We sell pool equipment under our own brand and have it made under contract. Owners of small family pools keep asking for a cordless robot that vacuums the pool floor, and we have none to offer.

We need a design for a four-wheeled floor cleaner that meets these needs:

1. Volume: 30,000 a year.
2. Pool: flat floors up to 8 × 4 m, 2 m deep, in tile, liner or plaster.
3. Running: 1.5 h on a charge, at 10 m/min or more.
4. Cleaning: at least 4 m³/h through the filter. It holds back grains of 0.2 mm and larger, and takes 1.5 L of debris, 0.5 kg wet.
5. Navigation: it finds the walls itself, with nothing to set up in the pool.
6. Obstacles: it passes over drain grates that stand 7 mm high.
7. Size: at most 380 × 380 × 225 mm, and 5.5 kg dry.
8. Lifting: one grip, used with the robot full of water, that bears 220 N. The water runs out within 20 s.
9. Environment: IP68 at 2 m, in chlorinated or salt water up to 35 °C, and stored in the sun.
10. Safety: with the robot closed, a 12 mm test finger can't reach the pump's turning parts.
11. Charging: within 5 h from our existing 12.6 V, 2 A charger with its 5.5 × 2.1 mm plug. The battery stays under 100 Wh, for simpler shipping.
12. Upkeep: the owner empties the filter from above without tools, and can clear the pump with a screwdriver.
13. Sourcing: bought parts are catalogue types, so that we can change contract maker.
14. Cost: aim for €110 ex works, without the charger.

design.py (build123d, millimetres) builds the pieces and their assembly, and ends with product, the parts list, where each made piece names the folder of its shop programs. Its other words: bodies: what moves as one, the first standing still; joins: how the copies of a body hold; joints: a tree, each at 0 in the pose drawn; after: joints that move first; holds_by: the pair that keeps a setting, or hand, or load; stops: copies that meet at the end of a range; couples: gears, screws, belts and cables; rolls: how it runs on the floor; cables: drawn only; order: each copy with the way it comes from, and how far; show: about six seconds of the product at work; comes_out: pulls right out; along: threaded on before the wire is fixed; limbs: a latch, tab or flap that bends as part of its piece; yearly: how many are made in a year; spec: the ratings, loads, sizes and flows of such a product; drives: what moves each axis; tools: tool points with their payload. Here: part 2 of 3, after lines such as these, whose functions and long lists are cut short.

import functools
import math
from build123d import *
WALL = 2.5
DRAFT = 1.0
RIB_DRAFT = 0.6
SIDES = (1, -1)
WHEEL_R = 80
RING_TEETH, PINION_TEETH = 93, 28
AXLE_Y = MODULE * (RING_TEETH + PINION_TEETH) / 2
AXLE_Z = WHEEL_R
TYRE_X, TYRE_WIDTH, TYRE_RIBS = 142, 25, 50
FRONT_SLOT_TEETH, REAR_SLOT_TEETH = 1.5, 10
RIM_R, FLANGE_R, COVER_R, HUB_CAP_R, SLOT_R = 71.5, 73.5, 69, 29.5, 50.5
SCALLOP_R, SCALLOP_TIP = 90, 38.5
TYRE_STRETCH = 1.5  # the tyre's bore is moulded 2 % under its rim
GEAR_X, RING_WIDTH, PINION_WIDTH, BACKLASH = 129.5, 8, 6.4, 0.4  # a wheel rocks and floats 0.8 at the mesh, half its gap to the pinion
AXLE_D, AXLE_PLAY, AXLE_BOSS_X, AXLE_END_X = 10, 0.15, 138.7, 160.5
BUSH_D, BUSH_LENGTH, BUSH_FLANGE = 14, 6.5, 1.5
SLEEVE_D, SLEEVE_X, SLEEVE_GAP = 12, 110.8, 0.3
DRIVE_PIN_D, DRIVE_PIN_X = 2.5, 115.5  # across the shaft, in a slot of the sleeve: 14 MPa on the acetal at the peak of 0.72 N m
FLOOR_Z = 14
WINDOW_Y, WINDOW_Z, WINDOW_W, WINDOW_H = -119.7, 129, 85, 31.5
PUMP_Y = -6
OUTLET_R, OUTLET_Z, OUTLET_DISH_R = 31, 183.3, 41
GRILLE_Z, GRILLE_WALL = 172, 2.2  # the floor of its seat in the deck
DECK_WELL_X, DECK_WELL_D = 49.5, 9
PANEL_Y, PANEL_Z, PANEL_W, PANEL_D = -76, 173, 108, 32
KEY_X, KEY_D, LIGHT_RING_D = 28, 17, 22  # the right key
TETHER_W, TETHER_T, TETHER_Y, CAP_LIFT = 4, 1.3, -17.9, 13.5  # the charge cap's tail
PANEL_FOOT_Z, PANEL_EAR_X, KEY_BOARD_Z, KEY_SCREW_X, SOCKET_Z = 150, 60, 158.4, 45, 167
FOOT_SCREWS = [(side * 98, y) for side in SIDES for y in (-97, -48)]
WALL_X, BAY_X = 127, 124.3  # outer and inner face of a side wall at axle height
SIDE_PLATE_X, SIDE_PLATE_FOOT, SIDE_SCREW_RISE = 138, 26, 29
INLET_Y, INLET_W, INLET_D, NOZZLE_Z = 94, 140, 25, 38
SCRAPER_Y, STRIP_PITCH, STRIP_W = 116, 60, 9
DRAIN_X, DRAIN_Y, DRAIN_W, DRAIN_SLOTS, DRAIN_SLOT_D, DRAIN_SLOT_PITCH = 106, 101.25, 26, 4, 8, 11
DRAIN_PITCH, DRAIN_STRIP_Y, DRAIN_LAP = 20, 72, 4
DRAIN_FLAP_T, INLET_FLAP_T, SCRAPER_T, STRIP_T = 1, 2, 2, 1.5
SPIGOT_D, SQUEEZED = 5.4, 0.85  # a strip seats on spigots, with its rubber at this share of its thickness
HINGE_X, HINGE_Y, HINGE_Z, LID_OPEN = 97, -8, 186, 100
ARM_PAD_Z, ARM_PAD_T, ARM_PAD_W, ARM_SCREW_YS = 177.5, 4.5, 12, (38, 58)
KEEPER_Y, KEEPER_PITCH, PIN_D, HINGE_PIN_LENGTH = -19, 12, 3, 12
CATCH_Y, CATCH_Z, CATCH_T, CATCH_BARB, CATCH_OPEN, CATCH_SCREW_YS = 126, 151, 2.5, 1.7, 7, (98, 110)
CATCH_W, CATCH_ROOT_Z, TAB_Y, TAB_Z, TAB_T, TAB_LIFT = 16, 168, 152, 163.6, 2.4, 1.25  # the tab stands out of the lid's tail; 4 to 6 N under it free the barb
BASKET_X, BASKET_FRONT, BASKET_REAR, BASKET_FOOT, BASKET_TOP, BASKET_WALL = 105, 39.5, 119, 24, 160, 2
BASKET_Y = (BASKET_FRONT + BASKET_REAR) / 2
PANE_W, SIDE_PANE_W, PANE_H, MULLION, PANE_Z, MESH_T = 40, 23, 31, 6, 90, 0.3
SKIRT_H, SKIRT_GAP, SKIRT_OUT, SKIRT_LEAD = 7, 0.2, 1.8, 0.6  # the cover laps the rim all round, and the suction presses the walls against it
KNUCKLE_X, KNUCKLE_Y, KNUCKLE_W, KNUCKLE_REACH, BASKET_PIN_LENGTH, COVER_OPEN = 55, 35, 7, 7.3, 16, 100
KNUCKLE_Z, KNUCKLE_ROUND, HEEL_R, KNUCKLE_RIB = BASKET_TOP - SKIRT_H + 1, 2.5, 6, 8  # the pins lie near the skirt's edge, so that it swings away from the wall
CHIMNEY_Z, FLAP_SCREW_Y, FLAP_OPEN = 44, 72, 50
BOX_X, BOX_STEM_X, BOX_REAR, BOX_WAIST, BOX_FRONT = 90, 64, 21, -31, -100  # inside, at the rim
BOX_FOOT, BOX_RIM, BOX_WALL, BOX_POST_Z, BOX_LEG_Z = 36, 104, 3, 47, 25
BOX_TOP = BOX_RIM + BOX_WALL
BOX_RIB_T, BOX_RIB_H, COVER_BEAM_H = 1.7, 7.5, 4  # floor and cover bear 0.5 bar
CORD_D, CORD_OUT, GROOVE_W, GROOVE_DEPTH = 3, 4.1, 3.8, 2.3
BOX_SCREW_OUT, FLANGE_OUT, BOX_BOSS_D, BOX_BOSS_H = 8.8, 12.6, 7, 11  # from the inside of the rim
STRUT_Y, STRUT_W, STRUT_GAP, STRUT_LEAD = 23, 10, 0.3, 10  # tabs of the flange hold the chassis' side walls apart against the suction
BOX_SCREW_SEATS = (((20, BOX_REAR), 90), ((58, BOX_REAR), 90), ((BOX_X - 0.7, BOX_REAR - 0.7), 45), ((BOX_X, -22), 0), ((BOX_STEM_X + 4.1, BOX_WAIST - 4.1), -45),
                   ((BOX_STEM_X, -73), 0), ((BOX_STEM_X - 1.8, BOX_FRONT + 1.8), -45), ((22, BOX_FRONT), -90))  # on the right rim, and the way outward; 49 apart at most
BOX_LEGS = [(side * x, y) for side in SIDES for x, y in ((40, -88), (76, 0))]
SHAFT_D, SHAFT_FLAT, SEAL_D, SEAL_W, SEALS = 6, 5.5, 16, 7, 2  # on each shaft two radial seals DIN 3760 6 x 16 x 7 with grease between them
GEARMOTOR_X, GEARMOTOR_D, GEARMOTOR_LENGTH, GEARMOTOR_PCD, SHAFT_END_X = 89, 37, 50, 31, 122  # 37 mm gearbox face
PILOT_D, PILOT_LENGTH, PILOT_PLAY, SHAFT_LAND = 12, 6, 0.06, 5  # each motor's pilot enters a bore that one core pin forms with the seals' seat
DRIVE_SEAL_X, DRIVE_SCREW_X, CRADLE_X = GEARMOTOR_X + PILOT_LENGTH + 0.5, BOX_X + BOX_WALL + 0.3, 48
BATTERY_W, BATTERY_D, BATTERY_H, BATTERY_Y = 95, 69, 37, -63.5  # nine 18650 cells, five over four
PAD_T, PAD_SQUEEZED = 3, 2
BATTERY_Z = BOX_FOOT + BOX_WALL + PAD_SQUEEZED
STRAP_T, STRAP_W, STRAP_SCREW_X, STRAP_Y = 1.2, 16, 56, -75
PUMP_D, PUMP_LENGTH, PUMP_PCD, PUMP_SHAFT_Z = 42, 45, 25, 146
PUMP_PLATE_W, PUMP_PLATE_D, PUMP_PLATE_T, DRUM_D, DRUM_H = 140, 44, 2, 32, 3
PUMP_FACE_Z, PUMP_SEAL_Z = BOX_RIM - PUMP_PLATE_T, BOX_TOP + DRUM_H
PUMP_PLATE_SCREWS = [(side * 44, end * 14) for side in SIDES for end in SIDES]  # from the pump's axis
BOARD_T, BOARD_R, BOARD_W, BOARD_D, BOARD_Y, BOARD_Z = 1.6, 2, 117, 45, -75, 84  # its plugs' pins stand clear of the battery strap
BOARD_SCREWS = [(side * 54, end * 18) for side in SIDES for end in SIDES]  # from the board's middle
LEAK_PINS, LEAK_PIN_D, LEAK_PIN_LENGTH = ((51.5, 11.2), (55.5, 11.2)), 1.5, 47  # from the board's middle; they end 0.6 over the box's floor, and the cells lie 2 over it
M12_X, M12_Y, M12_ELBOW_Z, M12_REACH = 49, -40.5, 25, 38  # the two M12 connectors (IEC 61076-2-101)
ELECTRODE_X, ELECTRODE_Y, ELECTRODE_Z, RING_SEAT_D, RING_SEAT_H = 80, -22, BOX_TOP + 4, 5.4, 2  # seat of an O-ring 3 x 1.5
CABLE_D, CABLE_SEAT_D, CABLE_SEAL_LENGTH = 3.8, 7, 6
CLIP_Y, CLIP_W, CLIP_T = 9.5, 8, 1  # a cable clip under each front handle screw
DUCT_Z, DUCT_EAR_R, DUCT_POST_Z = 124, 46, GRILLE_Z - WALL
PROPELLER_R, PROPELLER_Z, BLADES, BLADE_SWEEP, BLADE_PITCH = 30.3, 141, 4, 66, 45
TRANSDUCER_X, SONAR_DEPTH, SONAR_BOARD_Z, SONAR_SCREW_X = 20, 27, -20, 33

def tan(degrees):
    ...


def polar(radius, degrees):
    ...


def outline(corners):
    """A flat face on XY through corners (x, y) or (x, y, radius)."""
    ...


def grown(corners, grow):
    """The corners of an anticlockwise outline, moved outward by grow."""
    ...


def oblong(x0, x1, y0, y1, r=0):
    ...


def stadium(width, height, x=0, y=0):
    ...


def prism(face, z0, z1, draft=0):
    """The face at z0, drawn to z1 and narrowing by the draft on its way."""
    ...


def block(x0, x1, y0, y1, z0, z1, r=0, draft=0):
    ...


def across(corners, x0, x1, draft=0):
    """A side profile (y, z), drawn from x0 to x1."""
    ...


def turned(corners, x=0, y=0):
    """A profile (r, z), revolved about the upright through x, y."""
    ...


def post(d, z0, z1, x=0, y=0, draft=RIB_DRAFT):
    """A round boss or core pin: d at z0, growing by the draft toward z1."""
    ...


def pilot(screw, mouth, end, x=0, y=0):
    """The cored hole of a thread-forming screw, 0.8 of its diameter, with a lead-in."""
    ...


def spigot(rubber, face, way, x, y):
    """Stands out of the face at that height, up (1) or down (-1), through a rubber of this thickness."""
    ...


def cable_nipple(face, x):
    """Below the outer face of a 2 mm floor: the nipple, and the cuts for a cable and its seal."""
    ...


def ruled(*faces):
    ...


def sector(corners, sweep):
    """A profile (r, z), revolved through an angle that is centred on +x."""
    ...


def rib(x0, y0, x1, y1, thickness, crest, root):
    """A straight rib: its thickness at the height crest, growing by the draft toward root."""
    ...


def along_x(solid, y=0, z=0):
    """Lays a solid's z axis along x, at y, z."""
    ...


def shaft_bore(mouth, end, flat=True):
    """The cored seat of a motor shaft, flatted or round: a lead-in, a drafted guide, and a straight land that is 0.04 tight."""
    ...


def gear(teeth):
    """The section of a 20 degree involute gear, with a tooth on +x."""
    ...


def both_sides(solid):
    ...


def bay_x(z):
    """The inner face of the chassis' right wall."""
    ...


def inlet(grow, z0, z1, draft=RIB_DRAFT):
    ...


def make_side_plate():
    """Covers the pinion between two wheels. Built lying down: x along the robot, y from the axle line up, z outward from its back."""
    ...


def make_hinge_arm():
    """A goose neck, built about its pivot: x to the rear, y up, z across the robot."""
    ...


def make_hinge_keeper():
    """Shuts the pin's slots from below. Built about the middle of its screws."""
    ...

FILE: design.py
def make_lid_catch():
    """A spring leg with a barb, and a tab that a finger lifts to swing it back. Built as seen from the side: x to the rear, y up, z across the robot."""
    y, z, pad, half = CATCH_Y, CATCH_Z, ARM_PAD_Z, CATCH_W / 2
    tab = [(y + 1.7, TAB_Z, 0.6), (TAB_Y - 4, TAB_Z, 1), (TAB_Y - 2.5, TAB_Z - 1, 1), (TAB_Y, TAB_Z - 1, 1), (TAB_Y, TAB_Z + TAB_T, 1), (y + 1.8, TAB_Z + TAB_T, 0.8)]
    profile = [(CATCH_SCREW_YS[0] - 5, pad), (CATCH_SCREW_YS[0] - 5, pad - CATCH_T), (y - 6, pad - CATCH_T, 2), (y, pad - 9, 2), (y, z - 0.1), (y - CATCH_BARB, z - 0.4), (y - CATCH_BARB, z - 0.9),
               (y + 0.4, z - 4.5), (y + 1.4, z - 4.5), *tab, (y + 1.8, pad - 8, 3), (y - 5, pad, 3)]
    with BuildPart() as catch:
        add([ruled(outline(profile), outline(grown(profile, -half * tan(RIB_DRAFT))).moved(Pos(0, 0, half * way))) for way in SIDES])
        with Locations(*(Location((x, pad - 1, 0), (90, 0, 0)) for x in CATCH_SCREW_YS)):
            Cylinder(1.6, 6, mode=Mode.SUBTRACT)
    return catch.part


# Wheels, built about their axle: z outward from the tyre's inner face

WEB_Z, RIM_Z, TYRE_CROWN_Z, COVER_SEAT_Z = 7, TYRE_WIDTH - 2, 12, 18
HUB_Z = (AXLE_BOSS_X - TYRE_X + 0.2 + BUSH_FLANGE, AXLE_END_X - TYRE_X - 0.2 - BUSH_FLANGE)
TYRE_KEYS, LEG_SWEEP, RING_BORE_R = 6, 16, 65.6


def rim_radius(z):
    return RIM_R + (z - RIM_Z) * tan(0.55)


def tyre_keys(grow=0):
    key = ruled(*(oblong(RIM_R - 1.9, r + grow, -half - grow, half + grow).moved(Pos(0, 0, z)) for z, r, half in ((TYRE_CROWN_Z - grow, RIM_R + 0.6, 2.2), (RIM_Z + 0.5, RIM_R + 0.8, 2.5))))
    return [key.rotate(Axis.Z, 360 * k / TYRE_KEYS + 30) for k in range(TYRE_KEYS)]


def make_wheel():
    ring, neck, bore = GEAR_X - TYRE_X, GEAR_X - TYRE_X + RING_WIDTH, BUSH_D / 2
    spoke = [(bore + 1.2, WEB_Z + 1), (57.2, WEB_Z + 1), (61, neck + 1), (COVER_R + 1, neck + 1), (COVER_R + 1, 30), (65, 30), (62, WEB_Z + 6), (16, WEB_Z + 6), (bore + 1.2, HUB_Z[1] - 0.5)]
    with BuildPart() as wheel:
        add(turned([(bore, HUB_Z[0]), (bore + 2.3, HUB_Z[0]), (bore + 2.4, WEB_Z), (56.2, WEB_Z, 1), (60.2, neck, 3), (rim_radius(neck), neck), (RIM_R, RIM_Z), (FLANGE_R, RIM_Z),
                    (FLANGE_R - 0.1, TYRE_WIDTH, 0.8), (COVER_R + 0.35, TYRE_WIDTH), (COVER_R + 0.05, neck + WALL, 1), (62, neck + WALL, 1), (58, WEB_Z + WALL, 3),
                    (bore + 2.4, WEB_Z + WALL), (bore + 2.3, HUB_Z[1]), (bore, HUB_Z[1])]))
        add(tyre_keys())
        with PolarLocations(0, 6, 30):
            add(rib(bore + 1, 0, 72, 0, 1.3, COVER_SEAT_Z, neck) & turned(spoke))
        window = sector([(SLOT_R - 4.2, WEB_Z - 1), (SLOT_R - 0.75, WEB_Z - 1), (SLOT_R - 0.75, WEB_Z + 4), (SLOT_R - 4.2, WEB_Z + 4)], LEG_SWEEP + 0.8)
        add([window.rotate(Axis.Z, angle) for angle in (0, 120, 240)], mode=Mode.SUBTRACT)
        add(prism(gear(RING_TEETH), ring, neck) - post(2 * RING_BORE_R, ring - 1, neck + 1, draft=-DRAFT))
    return wheel.part


def make_tyre():
    with BuildPart() as crest:
        with BuildSketch(Plane.XZ):
            with BuildLine():
                RadiusArc((77, 0), (WHEEL_R - 0.25, 4.2), -5)
                Line((WHEEL_R - 0.25, 4.2), (WHEEL_R, TYRE_CROWN_Z))
                RadiusArc((WHEEL_R, TYRE_CROWN_Z), (FLANGE_R + 1.2, RIM_Z), -15)
                Polyline((FLANGE_R + 1.2, RIM_Z), (70, RIM_Z), (70, 0), (77, 0))
            make_face()
        revolve(axis=Axis.Z)
    lens = [(-1, 3), (TYRE_CROWN_Z, 4.4), (RIM_Z + 1, 3)]  # z, half width at the root
    faces = [Plane.YZ.location * outline([*((w - lean, z) for z, w in lens), *((lean - w, z) for z, w in lens[::-1])]).moved(Pos(0, 0, r)) for r, lean in ((73, 0), (WHEEL_R + 0.3, 2.5))]
    tread = crest.part & ruled(*faces)
    with BuildPart() as tyre:
        add(turned([(rim_radius(0) - TYRE_STRETCH + 0.6, 0), (74.8, 0), (76.8, TYRE_CROWN_Z), (FLANGE_R + 0.1, RIM_Z), (RIM_R - TYRE_STRETCH, RIM_Z), (rim_radius(0.6) - TYRE_STRETCH, 0.6)]))
        with PolarLocations(0, TYRE_RIBS):
            add(tread)
        add(tyre_keys(0.05), mode=Mode.SUBTRACT)
    return tyre.part


@functools.cache
def cover_face(depth=0):
    """The sculpted face of a wheel cover: a domed cap in a dish, and three scallops."""
    top, r, low = TYRE_WIDTH - depth, COVER_R - depth, COVER_SEAT_Z - depth
    with BuildPart() as face:
        with BuildSketch(Plane.XZ):
            with BuildLine():
                RadiusArc((0, top + 1.6), (HUB_CAP_R, top - 2.9), 99)
                ThreePointArc((HUB_CAP_R, top - 2.9), (48, top - 0.6), (r - 0.15, top))
                Polyline((r - 0.15, top), (r, low), (0, low), (0, top + 1.6))
            make_face()
        revolve(axis=Axis.Z)
        floor = turned([(30, top - 4.9), (SLOT_R, top - 2.6, 60), (COVER_R + 2, top - 0.05), (COVER_R + 2, 40), (30, 40)])
        scallop = floor & turned([(0, top - 6), (SCALLOP_R - 6, top - 6), (SCALLOP_R + 3.5, top + 1), (0, top + 1)], SCALLOP_TIP + SCALLOP_R + 0.3)
        with PolarLocations(0, 3):
            add(scallop, mode=Mode.SUBTRACT)
    return face.part


def cover_slots():
    slot = sector([(SLOT_R - 1, COVER_SEAT_Z), (SLOT_R + 0.9, COVER_SEAT_Z), (SLOT_R + 1.1, 30), (SLOT_R - 1, 30)], LEG_SWEEP + 2.4)
    return [slot.rotate(Axis.Z, angle) for angle in (0, 120, 240)]


def make_wheel_cover():
    r, hook, root = SLOT_R - 0.85, WEB_Z - 0.1, TYRE_WIDTH - 3.6
    leg = sector([(r - 1.85, root), (r - 1.55, hook - 3), (r - 0.6, hook - 3), (r + 0.75, hook - 0.6), (r + 0.75, hook), (r, hook), (r - 0.2, root)], LEG_SWEEP)
    with BuildPart() as cover:
        add(cover_face())
        add(cover_face(2), mode=Mode.SUBTRACT)
        with PolarLocations(0, 3):
            add(leg)
        add(cover_slots(), mode=Mode.SUBTRACT)
        add([block(COVER_R - 5, COVER_R - 2.5, y - 0.5, y + 0.5, TYRE_WIDTH - 1.25, 30) for y in (-1.1, 1.1)], mode=Mode.SUBTRACT)  # mark where to prise it off, once a blade in the slot has freed the barb
    return cover.part


def make_bush():
    """One goes into each end of a hub; z = 0 under its flange. The light press holds it for fitting; after that the axle's boss or washer traps it."""
    r, out, end, draft = AXLE_D / 2, BUSH_D / 2 + 0.045, BUSH_LENGTH, BUSH_LENGTH * tan(0.55)
    with BuildPart() as bush:
        add(turned([(r + 0.5, -BUSH_FLANGE), (out + 2.2, -BUSH_FLANGE), (out + 2.2, 0), (out, 0), (out - draft, end - 0.6), (out - 0.5, end), (r + 0.4, end), (r + draft, end - 0.3),
                    (r, 0.5 - BUSH_FLANGE)]))
    return bush.part


AXLE_HEAD_D, AXLE_HEAD_T, AXLE_TAP_DEPTH = 16, 3, 11
AXLE_LENGTH, AXLE_SEAT = AXLE_END_X - BAY_X + 0.1, AXLE_BOSS_X - BAY_X - 0.3


def axle_profile():
    """z = 0 under the head: the knurled seat, then the journal, which has the bushes' play."""
    head, seat, journal = AXLE_HEAD_D / 2, AXLE_D / 2 + 0.04, (AXLE_D - AXLE_PLAY) / 2  # the knurl's crests are left out
    return [(0, -AXLE_HEAD_T), (head - 0.5, -AXLE_HEAD_T), (head, 0.5 - AXLE_HEAD_T), (head, 0), (seat, 0), (seat, AXLE_SEAT - 0.4), (journal, AXLE_SEAT),
            (journal, AXLE_LENGTH - 0.5), (journal - 0.5, AXLE_LENGTH), (0, AXLE_LENGTH)]


def make_axle():
    tap, drill = AXLE_LENGTH - AXLE_TAP_DEPTH, AXLE_LENGTH - AXLE_TAP_DEPTH - 2.5
    with BuildPart() as axle:
        add(turned(axle_profile()))
        add(turned([(0, drill - 2.1 / tan(59)), (2.1, drill), (2.1, tap), (2.5, tap), (2.5, AXLE_LENGTH), (0, AXLE_LENGTH)]), mode=Mode.SUBTRACT)  # M5
    return axle.part


def make_pinion():
    """z = 0 at the inner face of its teeth. Its sleeve passes the chassis wall, centres on the gearmotor's shaft and takes the cross pin in a slot."""
    end, shaft_end, r, width = SLEEVE_X - GEAR_X, SHAFT_END_X + 0.5 - GEAR_X, SLEEVE_D / 2, PINION_WIDTH
    nose = SIDE_PLATE_X - GEAR_X - 0.9  # the side plate keeps it on the pin
    half, bottom = DRIVE_PIN_D / 2 + 0.03, DRIVE_PIN_X - GEAR_X + DRIVE_PIN_D / 2 + 0.3
    slot = outline([(-half - 0.7, end - 0.1), (half + 0.7, end - 0.1), (half + 0.04, end + 0.7), (half, bottom, 1), (-half, bottom, 1), (-half - 0.04, end + 0.7)])
    with BuildPart() as pinion:
        add(prism(gear(PINION_TEETH), 0, width))
        add(post(32.6, 3, width + 1, draft=2), mode=Mode.SUBTRACT)
        add(turned([(0, end), (r - 0.8, end), (r - 0.2, end + 0.6), (r, -0.3), (r + 2.2, -0.3), (r + 2.2, 1), (0, 1)]))
        add(post(SLEEVE_D, nose, 2, draft=DRAFT))
        add([shaft_bore(end, shaft_end, flat=False), post(SHAFT_D + 0.2, shaft_end, nose + 1), Plane.XZ.location * prism(slot, -r - 1, r + 1)], mode=Mode.SUBTRACT)
    return pinion.part


# Sealed motor box and pump

def box_plan(grow=0):
    """The T of the box, grown from the inside of its rim."""
    right = [(BOX_STEM_X, BOX_FRONT, 6), (BOX_STEM_X, BOX_WAIST, 14), (BOX_X, BOX_WAIST, 6), (BOX_X, BOX_REAR, 2.4)]
    return outline(grown([*right, *((-x, y, r) for x, y, r in right[::-1])], grow))


def box_layer(grow, z0, z1, draft=RIB_DRAFT):
    return ruled(box_plan(grow).moved(Pos(0, 0, z0)), box_plan(grow - abs(z1 - z0) * tan(draft)).moved(Pos(0, 0, z1)))


def seal_seat(floor, pilot_mouth):
    """The bore of the motor's pilot, a straight land for each seal, the inner one 0.1 tighter, and a lead-in."""
    r, bore, step, mouth = SEAL_D / 2, (PILOT_D + PILOT_PLAY) / 2, floor + SEAL_W, floor + SEALS * SEAL_W + 0.2
    return turned([(0, pilot_mouth - 1), (bore, pilot_mouth - 1), (bore, pilot_mouth + PILOT_LENGTH / 2), (bore + 0.1, floor), (r - 0.05, floor), (r - 0.05, step - 2), (r, step + 1),
                   (r, mouth - 0.7), (r + 0.5, mouth + 0.1), (0, mouth + 0.1)])


def box_screws(out=BOX_SCREW_OUT):
    return [(side * (x + polar(out, angle)[0]), y + polar(out, angle)[1]) for side in SIDES for (x, y), angle in BOX_SCREW_SEATS]


def strap_screws():
    return [(side * STRAP_SCREW_X, STRAP_Y) for side in SIDES]


def board_screws():
    return [(x, BOARD_Y + y) for x, y in BOARD_SCREWS]


def gearmotor_screws():
    return [polar(GEARMOTOR_PCD / 2, angle) for angle in range(45, 360, 90)]


def make_motor_box():
    floor, boss_foot = BOX_FOOT + BOX_WALL, BOX_RIM - BOX_BOSS_H
    land = Plane.XZ.location * outline([(GEARMOTOR_X - 0.3, floor - 1), (BOX_X + 1, floor - 1), (BOX_X + 1, AXLE_Z + 15), (GEARMOTOR_X, AXLE_Z + 15), (GEARMOTOR_X, AXLE_Z - 15)])
    with BuildPart() as box:
        add([box_layer(BOX_WALL, BOX_RIM, BOX_FOOT), box_layer(2 * CORD_OUT - 0.4, BOX_RIM, BOX_RIM - 4.4), box_layer(FLANGE_OUT, BOX_RIM, BOX_RIM - BOX_WALL)])
        for y in (-STRUT_Y, STRUT_Y):
            add(both_sides(block(BOX_X + BOX_WALL, bay_x(BOX_RIM) - STRUT_GAP, y - STRUT_W / 2, y + STRUT_W / 2, BOX_RIM, BOX_RIM - BOX_WALL, 2, STRUT_LEAD)))
        add([post(BOX_BOSS_D, BOX_RIM - 1, boss_foot, x, y, -RIB_DRAFT) for x, y in box_screws()])
        add([rib(*wall, *screw, BOX_RIB_T, boss_foot + 0.5, BOX_RIM - 3) for wall, screw in zip(box_screws(1.5), box_screws())])
        add([post(8.4, BOX_LEG_Z, BOX_FOOT + 1, x, y) for x, y in BOX_LEGS])
        add(both_sides(along_x(post(SEAL_D + 5, DRIVE_SEAL_X + SEALS * SEAL_W + 0.2, BOX_X + 1), 0, AXLE_Z)))
        for y, z in gearmotor_screws():
            add(both_sides(along_x(post(7, DRIVE_SCREW_X, BOX_X + 1), y, AXLE_Z + z)))
        ribs = [(-x, y, x, y) for x, y in ((BOX_STEM_X, -68), (BOX_STEM_X, -36), (BOX_X, 0))] + [(x, BOX_FRONT, x, BOX_REAR) for x in (-40, 0, 40)]
        add([rib(*ends, BOX_RIB_T, BOX_FOOT - BOX_RIB_H, BOX_FOOT + 1) for ends in ribs])
        add(box_layer(0, BOX_RIM, floor), mode=Mode.SUBTRACT)
        add(box_layer(CORD_OUT + GROOVE_W / 2, BOX_RIM, BOX_RIM - GROOVE_DEPTH) - box_layer(CORD_OUT - GROOVE_W / 2, BOX_RIM + 1, BOX_RIM - 4, -RIB_DRAFT), mode=Mode.SUBTRACT)
        for way in SIDES:  # the gearmotors' faces bear on these lands, square to their bores
            add(both_sides(Solid.extrude(land.moved(Pos(0, way * 8)), (0, way * 6, 0))))
        add([post(6.4, BOX_POST_Z, floor - 1, x, y) for x, y in strap_screws()] + [post(6.4, BOARD_Z, floor - 1, x, y) for x, y in board_screws()])
        for side in SIDES:
            cradle = rib(side * CRADLE_X, -13, side * CRADLE_X, 13, 1.6, AXLE_Z - 13, floor - 1) - along_x(post(GEARMOTOR_D + 0.3, -60, 60, draft=0), 0, AXLE_Z)
            stops = [rib(side * (BATTERY_W / 2 + 0.4), y, side * (BOX_STEM_X + 0.5), y, 1.5, floor + 16, floor - 1) for _, y in board_screws()[:2]]
            stops.append(rib(side * 24, BATTERY_Y + BATTERY_D / 2 + 1.1, side * 44, BATTERY_Y + BATTERY_D / 2 + 1.1, 1.5, floor + 6, floor - 1))
            stops.append(rib(side * 30, BATTERY_Y - BATTERY_D / 2 - 0.4, side * 30, BOX_FRONT - 0.5, 1.5, floor + 16, floor - 1))
            add([cradle, *stops])
        with BuildPart(mode=Mode.SUBTRACT):
            add(both_sides(along_x(seal_seat(DRIVE_SEAL_X, GEARMOTOR_X), 0, AXLE_Z)))
            for y, z in gearmotor_screws():
                add(both_sides(along_x(post(3.3, GEARMOTOR_X - 1, DRIVE_SCREW_X + 1, draft=0), y, AXLE_Z + z)))
            add([pilot(2.9, BOX_RIM, BOX_RIM - 9, x, y) for x, y in box_screws()])
            add([pilot(4.2, BOX_LEG_Z, BOX_FOOT + 0.8, x, y) for x, y in BOX_LEGS])
            add([pilot(2.9, BOX_POST_Z, BOX_FOOT + 1.8, x, y) for x, y in strap_screws()] + [pilot(2.9, BOARD_Z, BOARD_Z - 11, x, y) for x, y in board_screws()])
            add([post(3.2, BOARD_Z - 14, BOX_FOOT - 1, x, y) for x, y in board_screws()])
    return box.part


def duct_ears():
    return [(x, PUMP_Y + y) for x, y in (polar(DUCT_EAR_R, angle) for angle in range(45, 360, 90))]


def make_box_cover():
    plate, bore = [(x, PUMP_Y + y) for x, y in PUMP_PLATE_SCREWS], (PILOT_D + PILOT_PLAY) / 2
    ribs = [(-BOX_STEM_X - CORD_OUT, -66, BOX_STEM_X + CORD_OUT, -66)]
    ribs += [ends for side in SIDES for ends in ((side * 9.5, PUMP_Y, side * (BOX_X + CORD_OUT), PUMP_Y), (side * 24, -88, side * 24, BOX_REAR + CORD_OUT))]
    with BuildPart() as cover:
        add(box_layer(FLANGE_OUT, BOX_RIM, BOX_TOP))
        add(box_layer(CORD_OUT + 1.1, BOX_TOP - 1, BOX_TOP + COVER_BEAM_H) - box_layer(CORD_OUT - 1.1, BOX_TOP - 2, BOX_TOP + COVER_BEAM_H + 1, -RIB_DRAFT))  # a beam over the cord, from screw to screw
        add(box_layer(-0.3, BOX_RIM, BOX_RIM - 2.5, 4) - box_layer(-2, BOX_RIM + 1, BOX_RIM - 4, -DRAFT))
        add([post(DRUM_D + 2 * BOX_WALL, PUMP_SEAL_Z, BOX_TOP - 1, 0, PUMP_Y), post(SEAL_D + 5, PUMP_SEAL_Z + SEALS * SEAL_W + 0.2, BOX_TOP - 1, 0, PUMP_Y)])
        add([post(6.6, DUCT_Z, BOX_TOP - 1, x, y) for x, y in duct_ears()])
        add([post(6.6, BOX_RIM + 10.5, BOX_TOP - 1, x, y) for x, y in plate])
        add([post(RING_SEAT_D + 4, ELECTRODE_Z, BOX_TOP - 1, side * ELECTRODE_X, ELECTRODE_Y) for side in SIDES])
        add([rib(*ends, BOX_RIB_T, BOX_TOP + BOX_RIB_H, BOX_TOP - 1) for ends in ribs])
        with BuildPart(mode=Mode.SUBTRACT):
            add(seal_seat(PUMP_SEAL_Z, BOX_RIM).moved(Pos(0, PUMP_Y)))
            add(post(DRUM_D, BOX_RIM + DRUM_H, BOX_RIM - 1, 0, PUMP_Y) - post(2 * bore + 4.6, BOX_RIM - 2, BOX_RIM + DRUM_H + 1, 0, PUMP_Y))
            add([post(3.2, BOX_RIM - 1, BOX_TOP + 1, x, y, 0) for x, y in box_screws()])
            add([pilot(2.9, DUCT_Z, BOX_TOP + 0.5, x, y) for x, y in duct_ears()])
            add([pilot(2.9, BOX_RIM, BOX_RIM + 8.5, x, y) for x, y in plate])
            for side in SIDES:
                add([post(12.2, BOX_RIM - 1, BOX_TOP + 1, side * M12_X, M12_Y, 0), post(3, BOX_RIM - 1, ELECTRODE_Z, side * ELECTRODE_X, ELECTRODE_Y, 0)])
                add(post(RING_SEAT_D, ELECTRODE_Z - RING_SEAT_H, ELECTRODE_Z + 1, side * ELECTRODE_X, ELECTRODE_Y))
    return cover.part


def make_box_gasket():
    """A round cord, moulded endless; z = 0 is its middle."""
    path = box_plan(CORD_OUT).outer_wire()
    with BuildPart() as gasket:
        with BuildSketch(Plane(path @ 0, z_dir=path % 0)):
            Circle(CORD_D / 2)
        sweep(path=path)
    return gasket.part


def pump_screws():
    return [polar(PUMP_PCD / 2, angle) for angle in range(45, 360, 90)]


def pump_plate_holes():
    """The outer holes are wide, so that the motor's pilot alone places the plate."""
    return [(0, 0, PILOT_D + 0.1), *((x, y, 3.2) for x, y in pump_screws()), *((x, y, 3.5) for x, y in PUMP_PLATE_SCREWS)]


def make_pump_plate():
    """Carries the pump motor, and spreads its 7 W of heat over the box cover, which the pumped water cools."""
    with BuildPart() as plate:
        with BuildSketch():
            RectangleRounded(PUMP_PLATE_W, PUMP_PLATE_D, 5)
            for x, y, d in pump_plate_holes():
                with Locations((x, y)):
                    Circle(d / 2, mode=Mode.SUBTRACT)
        extrude(amount=PUMP_PLATE_T)
    return plate.part


STRAP_LEG_X, STRAP_END_X, STRAP_R = BATTERY_W / 2 + 0.5, STRAP_SCREW_X + 5.5, 1.8
STRAP_RISE = BATTERY_Z + BATTERY_H - BOX_POST_Z


def make_battery_strap():
    """A hat of galvanised strip, built upside down: z = 0 is the face that bears on the battery's top."""
    t, x, end, r = STRAP_T, STRAP_LEG_X, STRAP_END_X, STRAP_R
    right = [(x + t, -t, r + t), (x + t, STRAP_RISE - t, r), (end, STRAP_RISE - t), (end, STRAP_RISE), (x, STRAP_RISE, r + t), (x, 0, r)]
    section = outline([*right, *((-c[0], *c[1:]) for c in right[::-1])])
    with BuildPart() as strap:
        add(Plane.XZ.location * prism(section, -STRAP_W / 2, STRAP_W / 2))
        with Locations(*((side * STRAP_SCREW_X, 0, STRAP_RISE) for side in SIDES)):
            Cylinder(1.6, 4 * t, mode=Mode.SUBTRACT)
    return strap.part


def make_battery_pad():
    with BuildPart() as pad:
        with BuildSketch():
            RectangleRounded(BATTERY_W - 5, BATTERY_D - 5, 5)
        extrude(amount=PAD_T)
    return pad.part


ELECTRODE = [(0, -13), (1.2, -13), (1.54, -12.4), (1.54, 0), (3.3, 0), (3.3, 1), (3, 1.3), (0, 1.3)]  # plain where the O-ring bears, knurled below it


def make_electrode():
    with BuildPart() as electrode:
        add(turned(ELECTRODE))
    return electrode.part


def circuit_board(width, depth, holes):
    with BuildPart() as board:
        with BuildSketch():
            RectangleRounded(width, depth, BOARD_R)
            for x, y, d in holes:
                with Locations((x, y)):
                    Circle(d / 2, mode=Mode.SUBTRACT)
        extrude(amount=BOARD_T)
    return board.part


def make_main_board():
    return circuit_board(BOARD_W, BOARD_D, [*((x, y, 3.2) for x, y in BOARD_SCREWS), *((x, y, LEAK_PIN_D) for x, y in LEAK_PINS)])


def make_duct():
    """Built about the pump's axis, at its true height."""
    r, top, flange = OUTLET_R, GRILLE_Z - 0.2, DUCT_Z + WALL
    ears = [(x, y - PUMP_Y) for x, y in duct_ears()]
    with BuildPart() as duct:
        add(turned([(r + 0.5, DUCT_Z, 7), (r + 10, DUCT_Z), (r + 9.9, flange), (r + 2.8, flange, 5), (r + 2.2, top), (r, top)]))
        for angle, reach, width in (*((a, DUCT_EAR_R, 9) for a in range(45, 360, 90)), (0, DECK_WELL_X, 13), (180, DECK_WELL_X, 13)):
            add(prism(outline([(r + 8, -width / 2), (reach + width / 2, -width / 2, width / 2), (reach + width / 2, width / 2, width / 2), (r + 8, width / 2)]), DUCT_Z, flange).rotate(Axis.Z, angle))
        for side in SIDES:
            add(post(7.8, DUCT_POST_Z, DUCT_Z + 1, side * DECK_WELL_X))
            add(rib(side * (r + 2), 0, side * (DECK_WELL_X - 3.2), 0, 1.3, DUCT_POST_Z - 6, flange + 5) + rib(side * (r + 8), 0, side * (DECK_WELL_X - 3.2), 0, 2, flange + 5, DUCT_Z + 1)
                + rib(side * (r + 2.6), 0, side * (r + 8), 0, 2, flange + 5, flange - 0.2))
            add([pilot(3.5, DUCT_POST_Z, DUCT_POST_Z - 12.5, side * DECK_WELL_X), post(4, DUCT_POST_Z - 14.5, DUCT_Z - 1, side * DECK_WELL_X)], mode=Mode.SUBTRACT)
        add([post(3.2, DUCT_Z - 1, flange + 1, x, y, 0) for x, y in ears], mode=Mode.SUBTRACT)
    return duct.part


PROPELLER_HUB_D, PROPELLER_HUB = 12.5, (-7, 8)


def blade_section(angle, inner, outer, below, above):
    """An upright section through a blade's left-hand helix."""
    z = -BLADE_PITCH * angle / 360
    return Wire.make_polygon([(*polar(r, angle), z + h) for r, h in ((inner, below), (outer, below), (outer, above), (inner, above))])


def make_propeller():
    (low, high), r = PROPELLER_HUB, PROPELLER_HUB_D / 2
    sections = [blade_section(BLADE_SWEEP * at, r - 1, PROPELLER_R + 2, -t, t) for at, t in ((-0.5, 0.6), (-0.25, 1), (0, 1.15), (0.25, 1), (0.5, 0.6))]
    tip = polar(PROPELLER_R + 1, BLADE_SWEEP / 2 - 0.5)
    plan = prism(outline([(0, 0), (tip[0], -tip[1], 9), (PROPELLER_R + 6, 0), (tip[0], tip[1], 9)]), -10, 10) & post(2 * PROPELLER_R, -10, 10, draft=0)
    blade = Solid.make_loft(sections) & plan
    with BuildPart() as propeller:
        add(turned([(0, low), (r - 0.1, low), (r, 0), (r - 0.1, high, 2), (0, high)]))
        with PolarLocations(0, BLADES):
            add(blade)
        add([shaft_bore(low, PUMP_SHAFT_Z - PROPELLER_Z), post(3.2, 0, high + 1, draft=0)], mode=Mode.SUBTRACT)
    return propeller.part


# Filter basket, flaps and scraper

def basket_layer(inset, z0, z1):
    """The basket's drafted outline between two heights."""
    inset += (BASKET_TOP - z1) * tan(RIB_DRAFT)
    return block(inset - BASKET_X, BASKET_X - inset, BASKET_FRONT + inset, BASKET_REAR - inset, z1, z0, 10 - inset, RIB_DRAFT)


def basket_walls():
    """For each wall a place on its inner face, level with the middle pane and with z outward; its number of panes in a row, and their width."""
    inset = BASKET_WALL + (BASKET_TOP - PANE_Z) * tan(RIB_DRAFT)
    depth, width = (BASKET_REAR - BASKET_FRONT) / 2 - inset, BASKET_X - inset
    return [(Pos(0, BASKET_Y, PANE_Z) * Rot(0, 0, turn) * Location((0, -reach, 0), (90 + RIB_DRAFT, 0, 0)), columns, pane)
            for turn, reach, columns, pane in ((0, depth, 4, PANE_W), (180, depth, 4, PANE_W), (90, width, 2, SIDE_PANE_W), (270, width, 2, SIDE_PANE_W))]


def knuckle(x0, x1, r=3.3):
    return across([(KNUCKLE_Y - r, KNUCKLE_Z - r, r), (BASKET_FRONT + 1, KNUCKLE_Z - r), (BASKET_FRONT + 1, BASKET_TOP), (KNUCKLE_Y - r - 0.1, BASKET_TOP, KNUCKLE_ROUND)], x0, x1)


def make_basket():
    floor, barb = BASKET_FOOT + BASKET_WALL, BASKET_TOP - 13
    with BuildPart() as basket:
        add(basket_layer(0, BASKET_FOOT, BASKET_TOP))
        add(basket_layer(BASKET_WALL, floor, BASKET_TOP), mode=Mode.SUBTRACT)
        add([inlet(4.4, BASKET_FOOT + 1, CHIMNEY_Z), inlet(6.2, BASKET_FOOT + 1, BASKET_FOOT + 6)])  # wider at its foot, where the inlet lip bends
        add([post(6.8, CHIMNEY_Z, floor - 1, x, FLAP_SCREW_Y) for x in STRIP_HOLES])
        add([spigot(INLET_FLAP_T, CHIMNEY_Z, 1, x, FLAP_SCREW_Y) for x in STRIP_HOLES])
        add(rib(-INLET_W / 2, FLAP_SCREW_Y, INLET_W / 2, FLAP_SCREW_Y, 1.3, CHIMNEY_Z, floor - 1))
        for side in SIDES:
            add([knuckle(side * KNUCKLE_X + way * (KNUCKLE_W / 2 + 0.3), side * KNUCKLE_X + way * KNUCKLE_REACH) for way in SIDES])
        add(across([(BASKET_REAR - 1, barb), (BASKET_REAR + 0.9, barb), (BASKET_REAR + 0.9, barb + 0.6), (BASKET_REAR - 1, barb + 5)], -4, 4))
        with BuildPart(mode=Mode.SUBTRACT):
            add([inlet(2.3, BASKET_FOOT - 1, CHIMNEY_Z + 1), inlet(4.1, BASKET_FOOT - 1, BASKET_FOOT + 4), inlet(3.5, BASKET_FOOT + 3.8, BASKET_FOOT + 5.2, 45)])
            add([pilot(2.9, CHIMNEY_Z + SQUEEZED * INLET_FLAP_T, floor + 0.5, x, FLAP_SCREW_Y) for x in STRIP_HOLES])
            add(both_sides(along_x(post(PIN_D - 0.05, KNUCKLE_X - KNUCKLE_REACH - 1, KNUCKLE_X + KNUCKLE_REACH + 1, draft=0), KNUCKLE_Y, KNUCKLE_Z)))
            for place, columns, pane in basket_walls():
                with Locations(place):
                    with GridLocations(pane + MULLION, PANE_H + MULLION, columns, 3):
                        add(block(-pane / 2, pane / 2, -PANE_H / 2, PANE_H / 2, -0.2, BASKET_WALL + 0.2, 1.5))
    return basket.part


def mesh_size(columns, pane):
    return columns * (pane + MULLION), 3 * (PANE_H + MULLION) + 2


def mesh_panel(columns, pane):
    with BuildPart() as panel:
        with BuildSketch():
            RectangleRounded(*mesh_size(columns, pane), 2)
        extrude(amount=MESH_T)
    return panel.part


def make_long_mesh():
    return mesh_panel(4, PANE_W)


def make_side_mesh():
    return mesh_panel(2, SIDE_PANE_W)


def basket_rim(grow, z):
    """The outline of the basket's rim, grown outward, at a height."""
    return oblong(-BASKET_X - grow, BASKET_X + grow, BASKET_FRONT - grow, BASKET_REAR + grow, 10 + grow).moved(Pos(0, 0, z))


def cover_skirt():
    """Hangs round the rim, with a lead-in; it is slit beside the catch."""
    edge, draft = BASKET_TOP - SKIRT_H, SKIRT_H * tan(RIB_DRAFT)
    with BuildPart() as skirt:
        add(ruled(basket_rim(SKIRT_OUT - draft, edge), basket_rim(SKIRT_OUT, BASKET_TOP)))
        bore = ((SKIRT_GAP + draft + SKIRT_LEAD, edge), (SKIRT_GAP + draft, edge + 2 * SKIRT_LEAD), (SKIRT_GAP, BASKET_TOP))
        add([ruled(*(basket_rim(*level) for level in bore)), block(-10.4, 10.4, BASKET_REAR - 1, BASKET_REAR + 4, edge, BASKET_TOP, draft=DRAFT)], mode=Mode.SUBTRACT)
    return skirt.part

def basket_cover_body(depth=0):
    """The plate, two finger wells and the fin between them, seen from above."""
    top = BASKET_TOP + BASKET_WALL - depth
    with BuildPart() as body:
        add(prism(basket_rim(SKIRT_OUT + depth, 0), BASKET_TOP - 30, top))
        add(prism(stadium(84 + 2 * depth, 52 + 2 * depth, 0, BASKET_Y + 2), BASKET_TOP + 3, top - 16, 12), mode=Mode.SUBTRACT)
        add(block(depth - 8, 8 - depth, BASKET_Y - 30 + depth, BASKET_Y + 34 - depth, BASKET_TOP - 20, top + 8, 4.5 - depth, 3))
    return body.part


def make_basket_cover():
    top, barb, heel = BASKET_TOP + BASKET_WALL, BASKET_TOP - 13, polar(HEEL_R, -COVER_OPEN - math.degrees(math.acos((BASKET_FRONT - KNUCKLE_Y + 0.1) / HEEL_R)))
    with BuildPart() as cover:
        add(basket_cover_body())
        add(basket_cover_body(BASKET_WALL), mode=Mode.SUBTRACT)
        lip = basket_layer(BASKET_WALL + 0.4, BASKET_TOP - 3, BASKET_TOP + 1) - block(4 - BASKET_X, BASKET_X - 4, BASKET_FRONT + 4, BASKET_REAR - 4, BASKET_TOP - 4, BASKET_TOP + 2, 6, DRAFT)
        add([lip - block(-BASKET_X, BASKET_X, BASKET_FRONT, BASKET_FRONT + 14, 150, 170), cover_skirt()])
        for side in SIDES:
            x, y, z, r = side * KNUCKLE_X, KNUCKLE_Y, KNUCKLE_Z, BASKET_FRONT - SKIRT_GAP - KNUCKLE_Y
            profile = [(y + heel[0], z + heel[1]), (y + r - 0.1, z - r, r - 0.1), (y + r, BASKET_TOP), (BASKET_FRONT + 26, BASKET_TOP), (BASKET_FRONT + 26, top), (BASKET_FRONT + 3, top + KNUCKLE_RIB, 4),
                       (y + heel[0] + 0.6, top + KNUCKLE_RIB, 6), (y + heel[0] - 0.1, BASKET_TOP)]
            lower, upper = (block(x - KNUCKLE_W / 2, x + KNUCKLE_W / 2, y - HEEL_R, BASKET_Y, BASKET_TOP, end, draft=RIB_DRAFT) for end in (z - HEEL_R, top + KNUCKLE_RIB + 1))
            add(block(x - KNUCKLE_REACH - 0.4, x + KNUCKLE_REACH + 0.4, y, BASKET_FRONT, z - 2, BASKET_TOP), mode=Mode.SUBTRACT)  # notch in the skirt
            add(across(profile, x - KNUCKLE_W, x + KNUCKLE_W) & (lower + upper))
            add(along_x(post(PIN_D + 0.2, x - KNUCKLE_W, x + KNUCKLE_W, draft=0), y, z), mode=Mode.SUBTRACT)
            add([block(x - 1.6, x + 1.6, y - HEEL_R, end, top + KNUCKLE_RIB + 1, floor, draft=DRAFT) for end, floor in ((BASKET_FRONT - SKIRT_OUT, BASKET_TOP), (BASKET_FRONT + 27, top))], mode=Mode.SUBTRACT)  # cored out to two ribs
        add(block(-9, 9, BASKET_REAR + 0.15, BASKET_REAR + SKIRT_OUT, BASKET_TOP, barb - 4, draft=0.55))
        add(across([(BASKET_REAR + 1, barb - 4), (BASKET_REAR + 3.4, barb - 4), (BASKET_REAR + 3.4, barb - 2.8), (BASKET_REAR + 1, barb - 1.5)], -7, 7))  # finger lip
        add(block(-4.5, 4.5, BASKET_REAR - 1, BASKET_REAR + 3, barb - 0.1, barb + 6), mode=Mode.SUBTRACT)
    return cover.part


def pierced_sheet(x0, x1, y0, y1, thickness, xs, hole, r):
    """A rounded rectangle with a row of screw holes along y = 0."""
    with BuildPart() as sheet:
        add(block(x0, x1, y0, y1, 0, thickness, r))
        with Locations(*((x, 0) for x in xs)):
            Hole(hole / 2)
    return sheet.part


STRIP_HOLES, DRAIN_HOLES = (-STRIP_PITCH, 0, STRIP_PITCH), (-DRAIN_PITCH / 2, DRAIN_PITCH / 2)
INLET_FLAP = (-INLET_W / 2 - 5, INLET_W / 2 + 5, -6, INLET_Y + INLET_D / 2 + 5 - FLAP_SCREW_Y, INLET_FLAP_T, STRIP_HOLES, SPIGOT_D + 0.3, 4)
DRAIN_HALF, DRAIN_END_Y = DRAIN_W / 2 + DRAIN_LAP, DRAIN_Y + (DRAIN_SLOTS - 1) * DRAIN_SLOT_PITCH / 2 + DRAIN_SLOT_D / 2 + DRAIN_LAP
DRAIN_FLAP = (-DRAIN_HALF, DRAIN_HALF, -6, DRAIN_END_Y - DRAIN_STRIP_Y, DRAIN_FLAP_T, DRAIN_HOLES, SPIGOT_D + 0.3, 4)
LONG_STRIP = (-INLET_W / 2, INLET_W / 2, -STRIP_W / 2, STRIP_W / 2, STRIP_T, STRIP_HOLES, 3.2, 1.5)
SHORT_STRIP = (-DRAIN_HALF, DRAIN_HALF, -STRIP_W / 2, STRIP_W / 2, STRIP_T, DRAIN_HOLES, 3.2, 1.5)


def make_inlet_flap():
    return pierced_sheet(*INLET_FLAP)


def make_inlet_lip():
    """Moulded onto the basket's foot, it closes the gap round the chassis' nozzle. Its edge is moulded 0.5 smaller and drawn as fitted."""
    with BuildPart() as lip:
        add(inlet(5.8, BASKET_FOOT, BASKET_FOOT - 0.8))
        add(inlet(2.1, FLOOR_Z, NOZZLE_Z), mode=Mode.SUBTRACT)
    return lip.part


def make_drain_flap():
    return pierced_sheet(*DRAIN_FLAP)


def make_long_strip():
    return pierced_sheet(*LONG_STRIP)


def make_short_strip():
    return pierced_sheet(*SHORT_STRIP)


def make_scraper():
    """z = 0 bears on the chassis; the blade hangs behind the inlet, 2 above the floor."""
    with BuildPart() as scraper:
        add(across([(6, 0), (-7.5, 0), (-7.1, 2 - FLOOR_Z), (-6, 2 - FLOOR_Z), (-5.2, -SCRAPER_T, 0.6), (6, -SCRAPER_T)], -INLET_W / 2 - 15, INLET_W / 2 + 15))
        with Locations(*((x, 0) for x in STRIP_HOLES)):
            Hole(SPIGOT_D / 2 + 0.15)
    return scraper.part


# Control panel, built about its middle at its true height

PANEL_TOP = PANEL_Z + 0.6
KEY_BOARD_W, KEY_BOARD_D, PANEL_CABLE_X = 97, 20, 34
RING_TUBE_D, RING_LEDGE = 19.2, 1.5


def make_control_panel():
    under = PANEL_TOP - 2
    with BuildPart() as panel:
        add(prism(stadium(PANEL_W + 0.6, PANEL_D + 0.6), PANEL_FOOT_Z, PANEL_TOP, DRAFT))
        add(prism(stadium(2 * PANEL_EAR_X + 8, 8), PANEL_FOOT_Z, PANEL_FOOT_Z + WALL))
        add(prism(stadium(PANEL_W - 3.4, PANEL_D - 3.4), PANEL_FOOT_Z, under, DRAFT), mode=Mode.SUBTRACT)
        add(post(19.5, SOCKET_Z - 2, under + 1))
        add([post(LIGHT_RING_D + 3, under - RING_LEDGE, under + 1, side * KEY_X) for side in SIDES])
        add([post(5, KEY_BOARD_Z + BOARD_T, under + 1, side * KEY_SCREW_X) for side in SIDES])
        with BuildPart(mode=Mode.SUBTRACT):
            add([post(15.8, SOCKET_Z, PANEL_TOP + 1), post(8.2, SOCKET_Z - 3, SOCKET_Z + 1, draft=0)])
            for side in SIDES:
                add([post(LIGHT_RING_D, under, PANEL_TOP + 1, side * KEY_X, draft=0), post(RING_TUBE_D + 0.2, under - 3, under + 1, side * KEY_X, draft=0)])
                add(post(3.2, PANEL_FOOT_Z - 1, PANEL_FOOT_Z + 4, side * PANEL_EAR_X, draft=0))
                add(pilot(2.2, KEY_BOARD_Z + BOARD_T, under - 0.5, side * KEY_SCREW_X))
    return panel.part


def make_panel_base():
    """z = 0 is its weld to the panel."""
    nipple, cuts = cable_nipple(-2, PANEL_CABLE_X)
    with BuildPart() as base:
        add(prism(stadium(PANEL_W + 0.6, PANEL_D + 0.6), 0, -2, DRAFT))
        add(prism(stadium(PANEL_W - 3.7, PANEL_D - 3.7), 0, 1.8, 5) - prism(stadium(PANEL_W - 6.7, PANEL_D - 6.7), -1, 3))
        add(nipple)
        add(cuts, mode=Mode.SUBTRACT)
    return base.part


SWITCH_HEIGHT, KEY_Z, KEY_TOP = 5, PANEL_TOP - 2, 2.3
PLUNGER_Z = KEY_BOARD_Z + BOARD_T + SWITCH_HEIGHT + 0.3 - KEY_Z
KEY_SEAT = [(KEY_D / 2 - 1.1, -2.8), (KEY_D / 2 - 1.1, -0.4), (KEY_D / 2, -0.4), (KEY_D / 2, 2)]  # the stepped bore of the ring


def make_light_ring():
    """Goes in from outside; z = 0 is welded on a ledge of the panel, where the water presses it."""
    outer, tube = LIGHT_RING_D / 2 - 0.05, RING_TUBE_D / 2
    with BuildPart() as ring:
        add(turned([*KEY_SEAT, (outer - 0.05, 2), (outer, 0), (tube, 0), (tube - 0.05, KEY_SEAT[0][1])]))
    return ring.part


def make_key():
    """Moulded into its light ring and fused to it; the step takes finger and water. The crown is a diaphragm, 70 Shore A, too stiff for 3 m of water to work the switch."""
    r, under = KEY_D / 2, KEY_TOP - 1.6
    with BuildPart() as key:
        add(turned([*KEY_SEAT, (r - 0.4, KEY_TOP), (0, KEY_TOP), (0, PLUNGER_Z), (1.6, PLUNGER_Z), (1.8, under, 0.5), (r - 2.3, under, 0.5), (r - 2.2, KEY_SEAT[0][1])]))
    return key.part


def make_charge_cap():
    """z = 0 lies on the panel; its plug is squeezed into the socket's well. Its tail slides in a slot of the deck until the arrow head stops it, and bends aside for the charger."""
    half, shoulder = TETHER_W / 2, PANEL_Z - WALL - CAP_LIFT - PANEL_TOP
    right = [(half, TETHER_T), (half, shoulder), (half + 1, shoulder), (half - 0.8, shoulder - 4)]
    with BuildPart() as cap:
        add(block(-11.5, 11.5, -13, PANEL_D / 2, 0, 2.2, 4, 5))
        add(turned([(6.1, 1), (7.9, 1), (7.9, -1.6), (8.3, -2.2), (8.3, -2.8), (7.5, -4.2), (6.3, -4.2)]))
        add(block(-half, half, TETHER_Y, -12, 0, TETHER_T))
        add(Plane.XZ.location * prism(outline([*right, *((-x, z) for x, z in right[::-1])]), -TETHER_Y - TETHER_T, -TETHER_Y))
    return cap.part


# Sonar, built on the face of the window: y up, z forward

SONAR_BOARD_W, SONAR_BOARD_D, SONAR_CABLE_X, WINDOW_BACK = 74, 20, -24, -WALL - 2


def make_sensor_window():
    with BuildPart() as window:
        add([prism(stadium(WINDOW_W, WINDOW_H), -WALL, 0, DRAFT), prism(stadium(WINDOW_W + 6, WINDOW_H + 5), -WALL, WINDOW_BACK, DRAFT)])
        add(prism(stadium(WINDOW_W - 0.3, WINDOW_H - 1.3), WINDOW_BACK, WINDOW_BACK - 1.5, 5))  # locates the housing
        add(prism(stadium(WINDOW_W - 3.8, WINDOW_H - 4.6), WINDOW_BACK - 2, -2, DRAFT), mode=Mode.SUBTRACT)
    return window.part


def make_sonar_housing():
    floor, (nipple, cuts) = 2 - SONAR_DEPTH, cable_nipple(-SONAR_DEPTH, SONAR_CABLE_X)
    with BuildPart() as housing:
        add(prism(stadium(WINDOW_W + 4, WINDOW_H + 3), WINDOW_BACK, -SONAR_DEPTH, DRAFT))
        add(prism(stadium(WINDOW_W, WINDOW_H - 1), WINDOW_BACK, floor, DRAFT), mode=Mode.SUBTRACT)
        add([post(5, SONAR_BOARD_Z, floor - 1, side * SONAR_SCREW_X) for side in SIDES])
        add(nipple)
        add([*cuts, *(pilot(2.2, SONAR_BOARD_Z, floor - 0.7, side * SONAR_SCREW_X) for side in SIDES)], mode=Mode.SUBTRACT)
    return housing.part


def make_key_board():
    return circuit_board(KEY_BOARD_W, KEY_BOARD_D, [(0, 0, 9), *((side * KEY_SCREW_X, 0, 2.4) for side in SIDES)])


def make_sonar_board():
    return circuit_board(SONAR_BOARD_W, SONAR_BOARD_D, [(side * SONAR_SCREW_X, 0, 2.4) for side in SIDES])


# Bought parts

def pan_screw(d, length, head, height, point):
    """A pan head with a cross recess; z = 0 under the head."""
    tip = [(0, -length), (0.1 * d, -length), (d / 2, 0.8 * d - length)] if point else [(0, -length), (0.38 * d, -length), (d / 2, 0.12 * d - length)]
    with BuildPart() as screw:
        add(turned([*tip, (d / 2, 0), (head / 2, 0), (head / 2, 0.5 * height), (0.32 * head, height), (0, height)]))
        add([block(-0.26 * head, 0.26 * head, -0.06 * head, 0.06 * head, 0.45 * height, height + 1).rotate(Axis.Z, angle) for angle in (0, 90)], mode=Mode.SUBTRACT)
    return screw.part


def tapping_screw(d, length):
    return pan_screw(d, length, 1.9 * d, 0.83 * d, True)


def ring(bore, outside, height):
    with BuildPart() as part:
        add(turned([(bore / 2, 0), (outside / 2, 0), (outside / 2, height), (bore / 2, height)]))
    return part.part


def nut(d, flats, height):
    with BuildPart() as part:
        with BuildSketch():
            RegularPolygon(flats / 2, 6, major_radius=False)
            Circle(d / 2, mode=Mode.SUBTRACT)
        extrude(amount=height)
    return part.part


def dowel(length, d=PIN_D):
    with BuildPart() as pin:
        Cylinder(d / 2, length, align=(Align.CENTER, Align.CENTER, Align.MIN))
        chamfer(pin.edges().filter_by(GeomType.CIRCLE), 0.3)
    return pin.part


def make_shaft_seal():
    """Its lip faces the water. The rubber case is sold 0.2 over its bore and drawn as fitted"""
    r, out = SHAFT_D / 2, SEAL_D / 2
    with BuildPart() as seal:
        add(turned([(r + 0.6, 0), (out - 0.3, 0), (out, 0.4), (out, SEAL_W), (out - 1.3, SEAL_W), (out - 1.3, 1.5), (r + 2, 1.5), (r + 2, SEAL_W - 1), (r + 0.5, SEAL_W - 1),
                    (r - 0.2, SEAL_W - 2), (r - 0.2, SEAL_W - 2.6), (r + 0.6, 3)]))
    return seal.part


def motor_case(profile, screws):
    """z = 0 is its face; the pilot has a lead-in."""
    r, bore = PILOT_D / 2, SHAFT_D / 2 + 0.05
    with BuildPart() as case:
        add(turned([(0, profile[0][1]), *profile, (r, 0), (r, PILOT_LENGTH - 0.5), (r - 0.5, PILOT_LENGTH), (bore, PILOT_LENGTH), (bore, -12), (0, -12)]))
        add([post(3, -6, 0, x, y, 0) for x, y in screws], mode=Mode.SUBTRACT)
    return case.part


def motor_shaft(length):
    return turned([(0, -11.9), (SHAFT_D / 2, -11.9), (SHAFT_D / 2, length - 0.5), (SHAFT_D / 2 - 0.5, length), (0, length)])


def make_gearmotor():
    r, end = GEARMOTOR_D / 2, -GEARMOTOR_LENGTH
    return motor_case([(r - 0.1, end, 1.5), (r - 0.1, -24), (r, -24), (r, 0, 0.5)], gearmotor_screws())


def make_gearmotor_shaft():
    with BuildPart() as shaft:
        add(motor_shaft(SHAFT_END_X - GEARMOTOR_X))
        with Locations(Location((0, 0, DRIVE_PIN_X - GEARMOTOR_X), (90, 0, 0))):
            Cylinder(DRIVE_PIN_D / 2, 2 * SHAFT_D, mode=Mode.SUBTRACT)
    return shaft.part


def make_pump_motor():
    return motor_case([(PUMP_D / 2, -PUMP_LENGTH, 2), (PUMP_D / 2, 0, 1)], pump_screws())


def make_pump_shaft():
    length = PUMP_SHAFT_Z - PUMP_FACE_Z
    with BuildPart() as shaft:
        add(motor_shaft(length))
        add([block(SHAFT_FLAT - SHAFT_D / 2, SHAFT_D, -SHAFT_D, SHAFT_D, length - 12.5, length), post(3, length - 8, length, draft=0)], mode=Mode.SUBTRACT)
    return shaft.part


def make_battery():
    with BuildPart() as pack:
        Box(BATTERY_W, BATTERY_D, BATTERY_H, align=(Align.CENTER, Align.CENTER, Align.MIN))
        fillet(pack.edges().filter_by(Axis.Y), 8)
    return pack.part


def make_box_socket():
    """z = 0 bears on the box cover; its O-ring lies in that face"""
    with BuildPart() as socket:
        add([turned([(0, -10), (6, -10), (6, 1), (7.5, 1), (7.5, 12), (6, 12), (6, 4.5), (0, 4.5)]), nut(8, 17, 4)])
    return socket.part


def make_cable_plug():
    """Built on its socket, the cable leaving along x."""
    with BuildPart() as plug:
        add(turned([(0, 5), (6, 5), (6, 12), (7.5, 12), (7.5, 18), (7, 18), (7, M12_ELBOW_Z + 7, 3), (0, M12_ELBOW_Z + 7)]))
        add(along_x(turned([(0, 0), (5.5, 0), (5.5, M12_REACH - 14), (3.5, M12_REACH), (0, M12_REACH)]), 0, M12_ELBOW_Z))
    return plug.part


def make_cable_seal():
    """Three ribs, squeezed a quarter between cable and seat; its bore is drawn as fitted. z = 0 lies on the seat's floor."""
    r, step = CABLE_SEAT_D / 2, CABLE_SEAL_LENGTH / 6
    with BuildPart() as seal:
        add(turned([(CABLE_D / 2, 0), *((r + (0.35 if k % 2 else -0.3), -k * step) for k in range(7)), (CABLE_D / 2, -CABLE_SEAL_LENGTH)]))
    return seal.part


def o_ring(bore, cord):
    with BuildPart() as part:
        Torus((bore + cord) / 2, cord / 2)
    return part.part


SOCKET_GROOVE = 1.15  # squeezes an O-ring 8 x 1.5 by 23 %


def make_charge_socket():
    """Potted behind its contacts, so that it is tight without the cap. z = 0 bears on the floor of the well."""
    with BuildPart() as socket:
        add(turned([(0, -13), (3.25, -13), (3.25, -8), (4, -8), (4, SOCKET_GROOVE), (5.9, SOCKET_GROOVE), (5.9, 0), (6.7, 0), (6.7, 2.2), (2.85, 2.2), (2.85, -7), (1, -7), (1, 0), (0, 0)]))
    return socket.part


def make_cable_clip():
    """z = 0 bears on the shell; the cable runs along x through its loop."""
    r = CABLE_D / 2 + CLIP_T / 2
    with BuildPart() as clip:
        add([block(-CLIP_W / 2, CLIP_W / 2, -4.5, CLIP_Y - 1, 0, -CLIP_T), along_x(post(2 * r, -CLIP_W / 2, CLIP_W / 2, draft=0), CLIP_Y, -r - 0.05)])
        add([post(4.4, 1, -2, draft=0), along_x(post(CABLE_D, -CLIP_W, CLIP_W, draft=0), CLIP_Y, -r - 0.05)], mode=Mode.SUBTRACT)
    return clip.part


def make_transducer():
    with BuildPart() as transducer:
        Cylinder(8, 9, align=(Align.CENTER, Align.CENTER, Align.MAX))
    return transducer.part


# Places. The left side is the right side turned half round.

TURNS = (Rot(0, 0, 0), Rot(0, 0, 180))
UP, OUT = Rot(180, 0, 0), Plane.YZ.location  # a screw driven upward; z outward
TOOTH = 360 / RING_TEETH
HUBS = [turn * Pos(0, y, AXLE_Z) for turn in TURNS for y in (-AXLE_Y, AXLE_Y)]
WHEELS = [hub * Pos(TYRE_X, 0, 0) * OUT * Rot(0, 0, 180 - teeth * TOOTH) for hub, teeth in zip(HUBS, (FRONT_SLOT_TEETH, REAR_SLOT_TEETH) * 2)]
GEARMOTORS = [turn * Pos(GEARMOTOR_X, 0, AXLE_Z) * OUT for turn in TURNS]
PINION_PHASE = Rot(0, 0, 180 / PINION_TEETH)
PUMP = Pos(0, PUMP_Y, PUMP_FACE_Z)
BOARD = Pos(0, BOARD_Y, BOARD_Z)
DRIVE_PINS = [place * PINION_PHASE * Location((0, 0, DRIVE_PIN_X - GEARMOTOR_X), (-90, 0, 0)) for place in GEARMOTORS]
SEAL_SEATS = [*(place * Pos(0, 0, DRIVE_SEAL_X - GEARMOTOR_X) for place in GEARMOTORS), Pos(0, PUMP_Y, PUMP_SEAL_Z)]
CLIP_SCREWS = FOOT_SCREWS[::2]
PANEL = Pos(0, PANEL_Y, 0)
FLAP_STRIP_Z, SCRAPER_STRIP_Z, DRAIN_STRIP_Z = CHIMNEY_Z + SQUEEZED * INLET_FLAP_T, FLOOR_Z - SQUEEZED * SCRAPER_T - STRIP_T, FLOOR_Z - SQUEEZED * DRAIN_FLAP_T - STRIP_T
KEEPER_Z = HINGE_Z - PIN_D / 2 - 0.1 - STRIP_T
WHEEL_NAMES = ("front right wheel", "rear right wheel", "rear left wheel", "front left wheel")

if __name__ == "__main__":
    wheel, tyre, wheel_cover, bush, axle, pinion, side_plate = make_wheel(), make_tyre(), make_wheel_cover(), make_bush(), make_axle(), make_pinion(), make_side_plate()
    gearmotor, gearmotor_shaft, drive_pin, seal, electrode = make_gearmotor(), make_gearmotor_shaft(), dowel(SLEEVE_D, DRIVE_PIN_D), make_shaft_seal(), make_electrode()
    box_socket, cable_plug, cable_seal, cable_clip, electrode_ring = make_box_socket(), make_cable_plug(), make_cable_seal(), make_cable_clip(), o_ring(3, 1.5)
    arm, keeper, long_mesh, side_mesh = make_hinge_arm(), make_hinge_keeper(), make_long_mesh(), make_side_mesh()
